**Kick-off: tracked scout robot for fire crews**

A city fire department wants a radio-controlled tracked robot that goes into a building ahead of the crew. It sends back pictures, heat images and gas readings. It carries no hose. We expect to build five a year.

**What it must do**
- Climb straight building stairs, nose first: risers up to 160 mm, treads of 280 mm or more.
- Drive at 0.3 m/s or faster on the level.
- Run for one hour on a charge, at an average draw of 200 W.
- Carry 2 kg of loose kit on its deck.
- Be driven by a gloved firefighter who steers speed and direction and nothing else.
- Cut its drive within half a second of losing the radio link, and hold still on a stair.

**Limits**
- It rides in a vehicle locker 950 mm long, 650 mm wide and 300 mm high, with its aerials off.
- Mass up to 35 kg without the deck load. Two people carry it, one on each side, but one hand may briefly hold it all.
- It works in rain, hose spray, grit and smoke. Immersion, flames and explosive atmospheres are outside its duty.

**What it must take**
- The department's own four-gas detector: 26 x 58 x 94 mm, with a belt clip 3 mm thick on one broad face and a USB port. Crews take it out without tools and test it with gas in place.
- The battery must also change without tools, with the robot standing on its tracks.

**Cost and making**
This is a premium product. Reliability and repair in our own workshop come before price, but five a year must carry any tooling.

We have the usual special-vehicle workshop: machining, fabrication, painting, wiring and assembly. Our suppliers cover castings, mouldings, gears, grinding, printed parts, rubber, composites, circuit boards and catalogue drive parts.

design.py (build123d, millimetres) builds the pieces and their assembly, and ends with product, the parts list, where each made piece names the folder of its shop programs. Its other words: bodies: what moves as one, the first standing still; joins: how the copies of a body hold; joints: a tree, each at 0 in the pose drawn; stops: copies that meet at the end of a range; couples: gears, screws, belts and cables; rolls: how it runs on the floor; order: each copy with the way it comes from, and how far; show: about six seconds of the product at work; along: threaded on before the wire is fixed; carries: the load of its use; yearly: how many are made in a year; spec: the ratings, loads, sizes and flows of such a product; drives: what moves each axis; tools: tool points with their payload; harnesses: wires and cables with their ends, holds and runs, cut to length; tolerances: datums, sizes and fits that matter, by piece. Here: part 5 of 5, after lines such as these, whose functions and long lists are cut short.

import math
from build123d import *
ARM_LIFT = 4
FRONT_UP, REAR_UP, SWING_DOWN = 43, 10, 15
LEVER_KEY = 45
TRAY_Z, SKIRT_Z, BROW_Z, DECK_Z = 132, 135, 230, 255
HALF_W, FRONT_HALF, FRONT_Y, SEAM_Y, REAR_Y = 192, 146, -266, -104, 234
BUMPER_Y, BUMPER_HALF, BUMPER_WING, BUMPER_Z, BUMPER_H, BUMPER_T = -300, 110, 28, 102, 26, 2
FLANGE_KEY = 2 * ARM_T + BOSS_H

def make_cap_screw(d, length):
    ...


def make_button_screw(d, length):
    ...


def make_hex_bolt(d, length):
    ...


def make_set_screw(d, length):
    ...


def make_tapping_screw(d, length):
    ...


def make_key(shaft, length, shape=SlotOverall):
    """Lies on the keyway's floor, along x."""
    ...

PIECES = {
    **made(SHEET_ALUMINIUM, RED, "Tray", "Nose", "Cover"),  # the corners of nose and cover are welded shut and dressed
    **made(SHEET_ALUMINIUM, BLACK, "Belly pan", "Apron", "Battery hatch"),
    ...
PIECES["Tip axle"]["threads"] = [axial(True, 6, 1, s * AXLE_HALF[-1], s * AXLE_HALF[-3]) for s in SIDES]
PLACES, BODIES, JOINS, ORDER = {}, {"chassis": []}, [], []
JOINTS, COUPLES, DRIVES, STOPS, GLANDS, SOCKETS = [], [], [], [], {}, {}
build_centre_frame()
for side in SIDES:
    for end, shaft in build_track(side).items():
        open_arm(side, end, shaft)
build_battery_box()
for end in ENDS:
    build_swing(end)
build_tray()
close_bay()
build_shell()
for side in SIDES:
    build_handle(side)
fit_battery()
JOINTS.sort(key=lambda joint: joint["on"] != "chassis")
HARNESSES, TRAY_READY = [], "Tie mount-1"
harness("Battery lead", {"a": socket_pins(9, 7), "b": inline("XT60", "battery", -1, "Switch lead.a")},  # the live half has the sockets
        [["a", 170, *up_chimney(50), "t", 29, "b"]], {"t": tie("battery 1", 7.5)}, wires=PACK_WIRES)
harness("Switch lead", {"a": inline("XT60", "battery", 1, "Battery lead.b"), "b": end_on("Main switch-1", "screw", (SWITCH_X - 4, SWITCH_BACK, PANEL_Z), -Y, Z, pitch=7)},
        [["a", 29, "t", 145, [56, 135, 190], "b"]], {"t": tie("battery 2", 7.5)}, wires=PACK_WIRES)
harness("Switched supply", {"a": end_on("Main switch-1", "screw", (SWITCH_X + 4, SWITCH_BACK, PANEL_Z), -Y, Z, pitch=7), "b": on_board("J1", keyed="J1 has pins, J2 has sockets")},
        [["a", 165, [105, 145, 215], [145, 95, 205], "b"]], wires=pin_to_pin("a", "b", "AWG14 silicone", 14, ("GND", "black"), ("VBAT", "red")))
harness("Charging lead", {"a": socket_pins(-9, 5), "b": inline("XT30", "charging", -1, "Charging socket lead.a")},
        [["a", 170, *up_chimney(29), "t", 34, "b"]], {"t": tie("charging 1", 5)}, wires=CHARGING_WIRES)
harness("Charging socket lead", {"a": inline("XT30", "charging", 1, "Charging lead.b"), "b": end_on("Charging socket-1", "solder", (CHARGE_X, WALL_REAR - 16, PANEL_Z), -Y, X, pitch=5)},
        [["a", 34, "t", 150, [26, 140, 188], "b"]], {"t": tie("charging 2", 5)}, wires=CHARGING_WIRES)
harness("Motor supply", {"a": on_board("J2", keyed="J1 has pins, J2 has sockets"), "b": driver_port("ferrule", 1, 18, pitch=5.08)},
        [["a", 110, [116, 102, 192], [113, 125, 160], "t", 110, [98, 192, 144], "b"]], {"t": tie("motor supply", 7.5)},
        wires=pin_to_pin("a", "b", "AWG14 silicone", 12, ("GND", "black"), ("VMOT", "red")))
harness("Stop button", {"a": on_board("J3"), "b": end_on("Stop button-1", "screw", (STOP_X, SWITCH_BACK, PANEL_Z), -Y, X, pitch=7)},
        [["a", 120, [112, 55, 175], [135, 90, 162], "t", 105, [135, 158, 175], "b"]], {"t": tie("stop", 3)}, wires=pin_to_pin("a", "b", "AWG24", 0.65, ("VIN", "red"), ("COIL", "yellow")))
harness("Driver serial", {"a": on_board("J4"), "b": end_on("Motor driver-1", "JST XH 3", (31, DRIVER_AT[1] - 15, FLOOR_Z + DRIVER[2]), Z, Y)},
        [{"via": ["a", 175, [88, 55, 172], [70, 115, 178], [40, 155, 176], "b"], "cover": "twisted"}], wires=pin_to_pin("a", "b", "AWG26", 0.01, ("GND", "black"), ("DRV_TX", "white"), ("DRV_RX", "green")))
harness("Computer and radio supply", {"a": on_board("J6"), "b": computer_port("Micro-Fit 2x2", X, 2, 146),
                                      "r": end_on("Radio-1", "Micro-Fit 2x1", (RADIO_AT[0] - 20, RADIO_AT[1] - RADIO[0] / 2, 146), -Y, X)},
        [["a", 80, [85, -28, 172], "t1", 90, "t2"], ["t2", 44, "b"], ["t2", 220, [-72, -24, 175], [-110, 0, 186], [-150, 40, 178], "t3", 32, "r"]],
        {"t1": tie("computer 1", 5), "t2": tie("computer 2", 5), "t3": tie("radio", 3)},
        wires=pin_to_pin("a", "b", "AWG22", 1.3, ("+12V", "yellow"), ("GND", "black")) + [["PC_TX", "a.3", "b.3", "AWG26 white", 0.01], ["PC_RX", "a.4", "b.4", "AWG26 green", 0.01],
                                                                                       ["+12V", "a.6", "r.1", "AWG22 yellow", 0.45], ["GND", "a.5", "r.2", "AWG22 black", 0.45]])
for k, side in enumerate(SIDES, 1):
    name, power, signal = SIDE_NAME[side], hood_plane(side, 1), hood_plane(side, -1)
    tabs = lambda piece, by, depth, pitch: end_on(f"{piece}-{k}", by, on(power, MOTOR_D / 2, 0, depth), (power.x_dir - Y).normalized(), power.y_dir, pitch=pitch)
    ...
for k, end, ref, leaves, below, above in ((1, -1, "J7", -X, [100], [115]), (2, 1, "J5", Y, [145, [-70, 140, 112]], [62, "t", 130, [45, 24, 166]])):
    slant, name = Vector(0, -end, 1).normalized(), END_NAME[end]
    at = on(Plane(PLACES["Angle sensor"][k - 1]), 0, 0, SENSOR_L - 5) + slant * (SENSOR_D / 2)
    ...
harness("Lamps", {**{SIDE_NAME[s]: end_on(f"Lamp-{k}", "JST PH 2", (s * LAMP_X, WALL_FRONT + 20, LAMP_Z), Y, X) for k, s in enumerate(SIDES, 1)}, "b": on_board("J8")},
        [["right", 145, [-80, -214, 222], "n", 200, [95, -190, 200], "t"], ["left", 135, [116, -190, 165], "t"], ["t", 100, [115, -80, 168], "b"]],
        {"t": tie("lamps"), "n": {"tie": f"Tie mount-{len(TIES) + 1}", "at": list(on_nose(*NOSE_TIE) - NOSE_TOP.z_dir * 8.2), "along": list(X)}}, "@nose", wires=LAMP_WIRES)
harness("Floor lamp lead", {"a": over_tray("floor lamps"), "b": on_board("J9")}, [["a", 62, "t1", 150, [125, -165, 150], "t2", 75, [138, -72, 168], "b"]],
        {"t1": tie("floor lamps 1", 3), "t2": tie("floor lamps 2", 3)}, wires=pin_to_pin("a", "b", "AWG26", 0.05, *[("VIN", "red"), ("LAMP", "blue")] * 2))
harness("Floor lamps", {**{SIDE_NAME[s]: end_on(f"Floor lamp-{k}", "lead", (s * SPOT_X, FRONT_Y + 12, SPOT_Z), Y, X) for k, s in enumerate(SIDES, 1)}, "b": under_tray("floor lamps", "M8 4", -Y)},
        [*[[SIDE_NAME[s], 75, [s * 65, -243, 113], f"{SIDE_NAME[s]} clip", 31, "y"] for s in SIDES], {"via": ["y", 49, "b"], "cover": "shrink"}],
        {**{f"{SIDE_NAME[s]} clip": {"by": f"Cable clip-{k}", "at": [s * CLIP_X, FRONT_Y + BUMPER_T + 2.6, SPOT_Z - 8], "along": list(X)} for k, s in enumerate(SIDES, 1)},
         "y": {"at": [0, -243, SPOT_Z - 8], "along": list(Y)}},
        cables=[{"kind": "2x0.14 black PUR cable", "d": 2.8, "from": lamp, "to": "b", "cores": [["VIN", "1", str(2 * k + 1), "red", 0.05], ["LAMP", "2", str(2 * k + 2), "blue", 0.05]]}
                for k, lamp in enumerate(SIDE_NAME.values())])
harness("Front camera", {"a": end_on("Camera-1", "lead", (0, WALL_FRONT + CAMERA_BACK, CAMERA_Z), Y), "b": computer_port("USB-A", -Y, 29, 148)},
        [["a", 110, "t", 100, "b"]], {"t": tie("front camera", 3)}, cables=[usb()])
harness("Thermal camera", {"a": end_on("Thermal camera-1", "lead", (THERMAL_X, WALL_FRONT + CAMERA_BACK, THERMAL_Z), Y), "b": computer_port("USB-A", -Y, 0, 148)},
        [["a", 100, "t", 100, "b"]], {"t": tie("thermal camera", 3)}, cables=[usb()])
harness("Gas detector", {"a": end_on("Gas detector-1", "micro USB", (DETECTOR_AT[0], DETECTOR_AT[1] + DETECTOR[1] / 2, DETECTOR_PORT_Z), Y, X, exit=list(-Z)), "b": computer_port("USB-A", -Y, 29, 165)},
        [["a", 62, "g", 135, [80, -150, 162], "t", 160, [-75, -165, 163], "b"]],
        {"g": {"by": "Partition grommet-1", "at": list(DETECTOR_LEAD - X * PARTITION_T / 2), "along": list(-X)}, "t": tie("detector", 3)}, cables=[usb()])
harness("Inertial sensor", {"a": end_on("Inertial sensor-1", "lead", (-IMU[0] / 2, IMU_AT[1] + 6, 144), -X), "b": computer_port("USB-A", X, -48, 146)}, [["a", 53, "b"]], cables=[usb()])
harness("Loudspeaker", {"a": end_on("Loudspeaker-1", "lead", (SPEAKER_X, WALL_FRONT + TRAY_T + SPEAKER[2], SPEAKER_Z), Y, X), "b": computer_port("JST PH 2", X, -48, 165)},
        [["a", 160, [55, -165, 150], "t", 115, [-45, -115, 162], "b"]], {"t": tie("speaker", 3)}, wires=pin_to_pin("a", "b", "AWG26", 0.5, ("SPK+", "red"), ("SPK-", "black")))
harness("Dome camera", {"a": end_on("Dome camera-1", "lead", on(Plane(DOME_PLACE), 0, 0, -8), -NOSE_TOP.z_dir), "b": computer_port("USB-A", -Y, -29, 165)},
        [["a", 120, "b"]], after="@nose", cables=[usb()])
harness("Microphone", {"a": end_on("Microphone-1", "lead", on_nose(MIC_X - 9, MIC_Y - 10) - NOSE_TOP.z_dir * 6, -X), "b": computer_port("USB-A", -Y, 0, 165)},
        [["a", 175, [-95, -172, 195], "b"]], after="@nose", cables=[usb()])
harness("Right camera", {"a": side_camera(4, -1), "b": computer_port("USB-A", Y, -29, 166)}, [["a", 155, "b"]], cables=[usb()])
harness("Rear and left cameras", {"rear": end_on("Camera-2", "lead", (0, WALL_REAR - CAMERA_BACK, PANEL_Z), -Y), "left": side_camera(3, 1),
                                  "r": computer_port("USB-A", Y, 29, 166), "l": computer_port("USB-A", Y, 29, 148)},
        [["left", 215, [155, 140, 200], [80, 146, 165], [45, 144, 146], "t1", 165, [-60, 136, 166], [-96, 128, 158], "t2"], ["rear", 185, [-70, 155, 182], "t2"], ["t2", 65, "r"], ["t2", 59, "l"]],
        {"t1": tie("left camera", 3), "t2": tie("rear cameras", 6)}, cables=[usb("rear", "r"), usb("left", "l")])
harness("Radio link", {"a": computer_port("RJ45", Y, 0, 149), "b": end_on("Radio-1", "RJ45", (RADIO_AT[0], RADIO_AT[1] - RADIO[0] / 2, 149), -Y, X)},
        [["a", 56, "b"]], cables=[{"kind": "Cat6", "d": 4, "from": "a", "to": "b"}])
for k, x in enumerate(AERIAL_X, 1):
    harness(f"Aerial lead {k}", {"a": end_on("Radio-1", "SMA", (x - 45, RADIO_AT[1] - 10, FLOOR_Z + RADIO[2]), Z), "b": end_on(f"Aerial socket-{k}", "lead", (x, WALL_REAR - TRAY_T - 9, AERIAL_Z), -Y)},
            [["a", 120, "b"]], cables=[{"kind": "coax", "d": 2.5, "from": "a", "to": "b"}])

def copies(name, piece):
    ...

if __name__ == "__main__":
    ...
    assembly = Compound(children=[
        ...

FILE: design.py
        *copies("Cap screw M4x25, thread lock", make_cap_screw(4, 25)),  # Cap screw M4x25, thread lock
        *copies("Cap screw M3x12, thread lock", make_cap_screw(3, 12)),  # Cap screw M3x12, thread lock
        *copies("Key 4x4x14", make_key(12, 14)),  # Key 4x4x14
        *copies("Set screw M4x8, thread lock", make_set_screw(4, 8)),  # Set screw M4x8, thread lock
        *copies("Button screw M3x6, thread lock", make_button_screw(3, 6)),  # Button screw M3x6, thread lock
        *copies("Key 8x7x20", make_key(30, 20)),  # Key 8x7x20
        *copies("Button screw M4x8, thread lock", make_button_screw(4, 8)),  # Button screw M4x8, thread lock
        *copies("Key 8x7x14", make_key(30, 14)),  # Key 8x7x14
        *copies("Cap screw M4x16, thread lock", make_cap_screw(4, 16)),  # Cap screw M4x16, thread lock
        *copies("Button screw M4x10, thread lock", make_button_screw(4, 10)),  # Button screw M4x10, thread lock
        *copies("Hex bolt M4x40, nylon lock patch", make_hex_bolt(4, 40)),  # Hex bolt M4x40, nylon lock patch
        *copies("Button screw M4x16, thread lock", make_button_screw(4, 16)),  # Button screw M4x16, thread lock
        *copies("Cap screw M6x55", make_cap_screw(6, 55)),  # Cap screw M6x55
        *copies("Key 5x5x45", make_key(15, LEVER_KEY)),  # Key 5x5x45
        *copies("Button screw M3x8, thread lock", make_button_screw(3, 8)),  # Button screw M3x8, thread lock
        *copies("Set screw M5x6, thread lock", make_set_screw(5, 6)),  # Set screw M5x6, thread lock
        *copies("Set screw M4x5, thread lock", make_set_screw(4, 5)),  # Set screw M4x5, thread lock
        *copies("Key 5x5x20", make_key(15, FLANGE_KEY, Rectangle)),  # Key 5x5x20
        *copies("Hex bolt M6x12, thread lock", make_hex_bolt(6, 12)),  # Hex bolt M6x12, thread lock
        *copies("Button screw M3x8, nylon lock patch", make_button_screw(3, 8)),  # Button screw M3x8, nylon lock patch
        *copies("Button screw M3x5, thread lock", make_button_screw(3, 5)),  # Button screw M3x5, thread lock
        *copies("Button screw M3x12, nylon lock patch", make_button_screw(3, 12)),  # Button screw M3x12, nylon lock patch
        *copies("Tapping screw 2.9x6.5", make_tapping_screw(2.9, 6.5)),  # Tapping screw 2.9x6.5
        *copies("Tapping screw 2.9x13", make_tapping_screw(2.9, 13)),  # Tapping screw 2.9x13
    ])

product = {
    "name": "Tracked firefighting scout robot",
    "yearly": 5,
    "pieces": PIECES,
    "bodies": BODIES,
    "joins": JOINS,
    "joints": JOINTS,
    "stops": STOPS,
    "couples": COUPLES,
    "drives": DRIVES,
    "rolls": {"along": [0, -1, 0], "wheels": [["left track", "Main pulley-1"], ["right track", "Main pulley-3"]]},  # the pulleys run on their belts, and it steers by skidding
    "tools": [{"on": "Cover-1", "at": [0, (SEAM_Y + REAR_Y) / 2, DECK_Z], "payload_kg": 2}],
    "carries": [{"on": ["Cover-1"], "newtons": 47}],  # 2 kg of kit, and the net that presses it down
    "tolerances": {"together": [["Arm flange", "Outer arm plate"], ["Arm flange", "Arm doubler"], ["Outer arm plate", "Arm doubler"]]},  # the flange's dowel holes are reamed through the screwed stack
    "harnesses": HARNESSES,
    "order": ORDER,
    "show": [
        {"light": True, "seconds": 0.4},
        {"move": {"roll": 200}, "seconds": 1},
        {"move": {"roll": 400, "front swing": FRONT_UP - ARM_LIFT - 2}, "seconds": 1.4},
        {"move": {"roll": 600, "front swing": 0, "rear swing": REAR_UP - ARM_LIFT - 1}, "seconds": 1.4},
        {"move": {"roll": 750, "rear swing": 0}, "seconds": 1},
        {"move": {"roll": 0}, "seconds": 2.1},
    ],
    "spec": {
        "grams": 27500,
        "volts": 25.9, "watts": 200, "run_hours": 1, "use": "vehicle, outdoor",  # the lower bay is open and drains; gears, motor ends, battery and upper body are shut against spray
        "loads": [
            {"on": "Bumper-1", "newtons": 450, "way": [0, 1, 0], "at": [0, BUMPER_Y, BUMPER_Z + 6]},  # the tracks' rated pull against a post
            {"on": "Grip-1", "newtons": 325, "way": [0, 0, 1]},  # the loaded robot on one hand
            {"on": "Grip-1", "newtons": 325, "way": [1, 0, 0]},  # and hanging on its side from it
            {"joint": "front swing", "newton_metres": 125},
        ],
    },
}
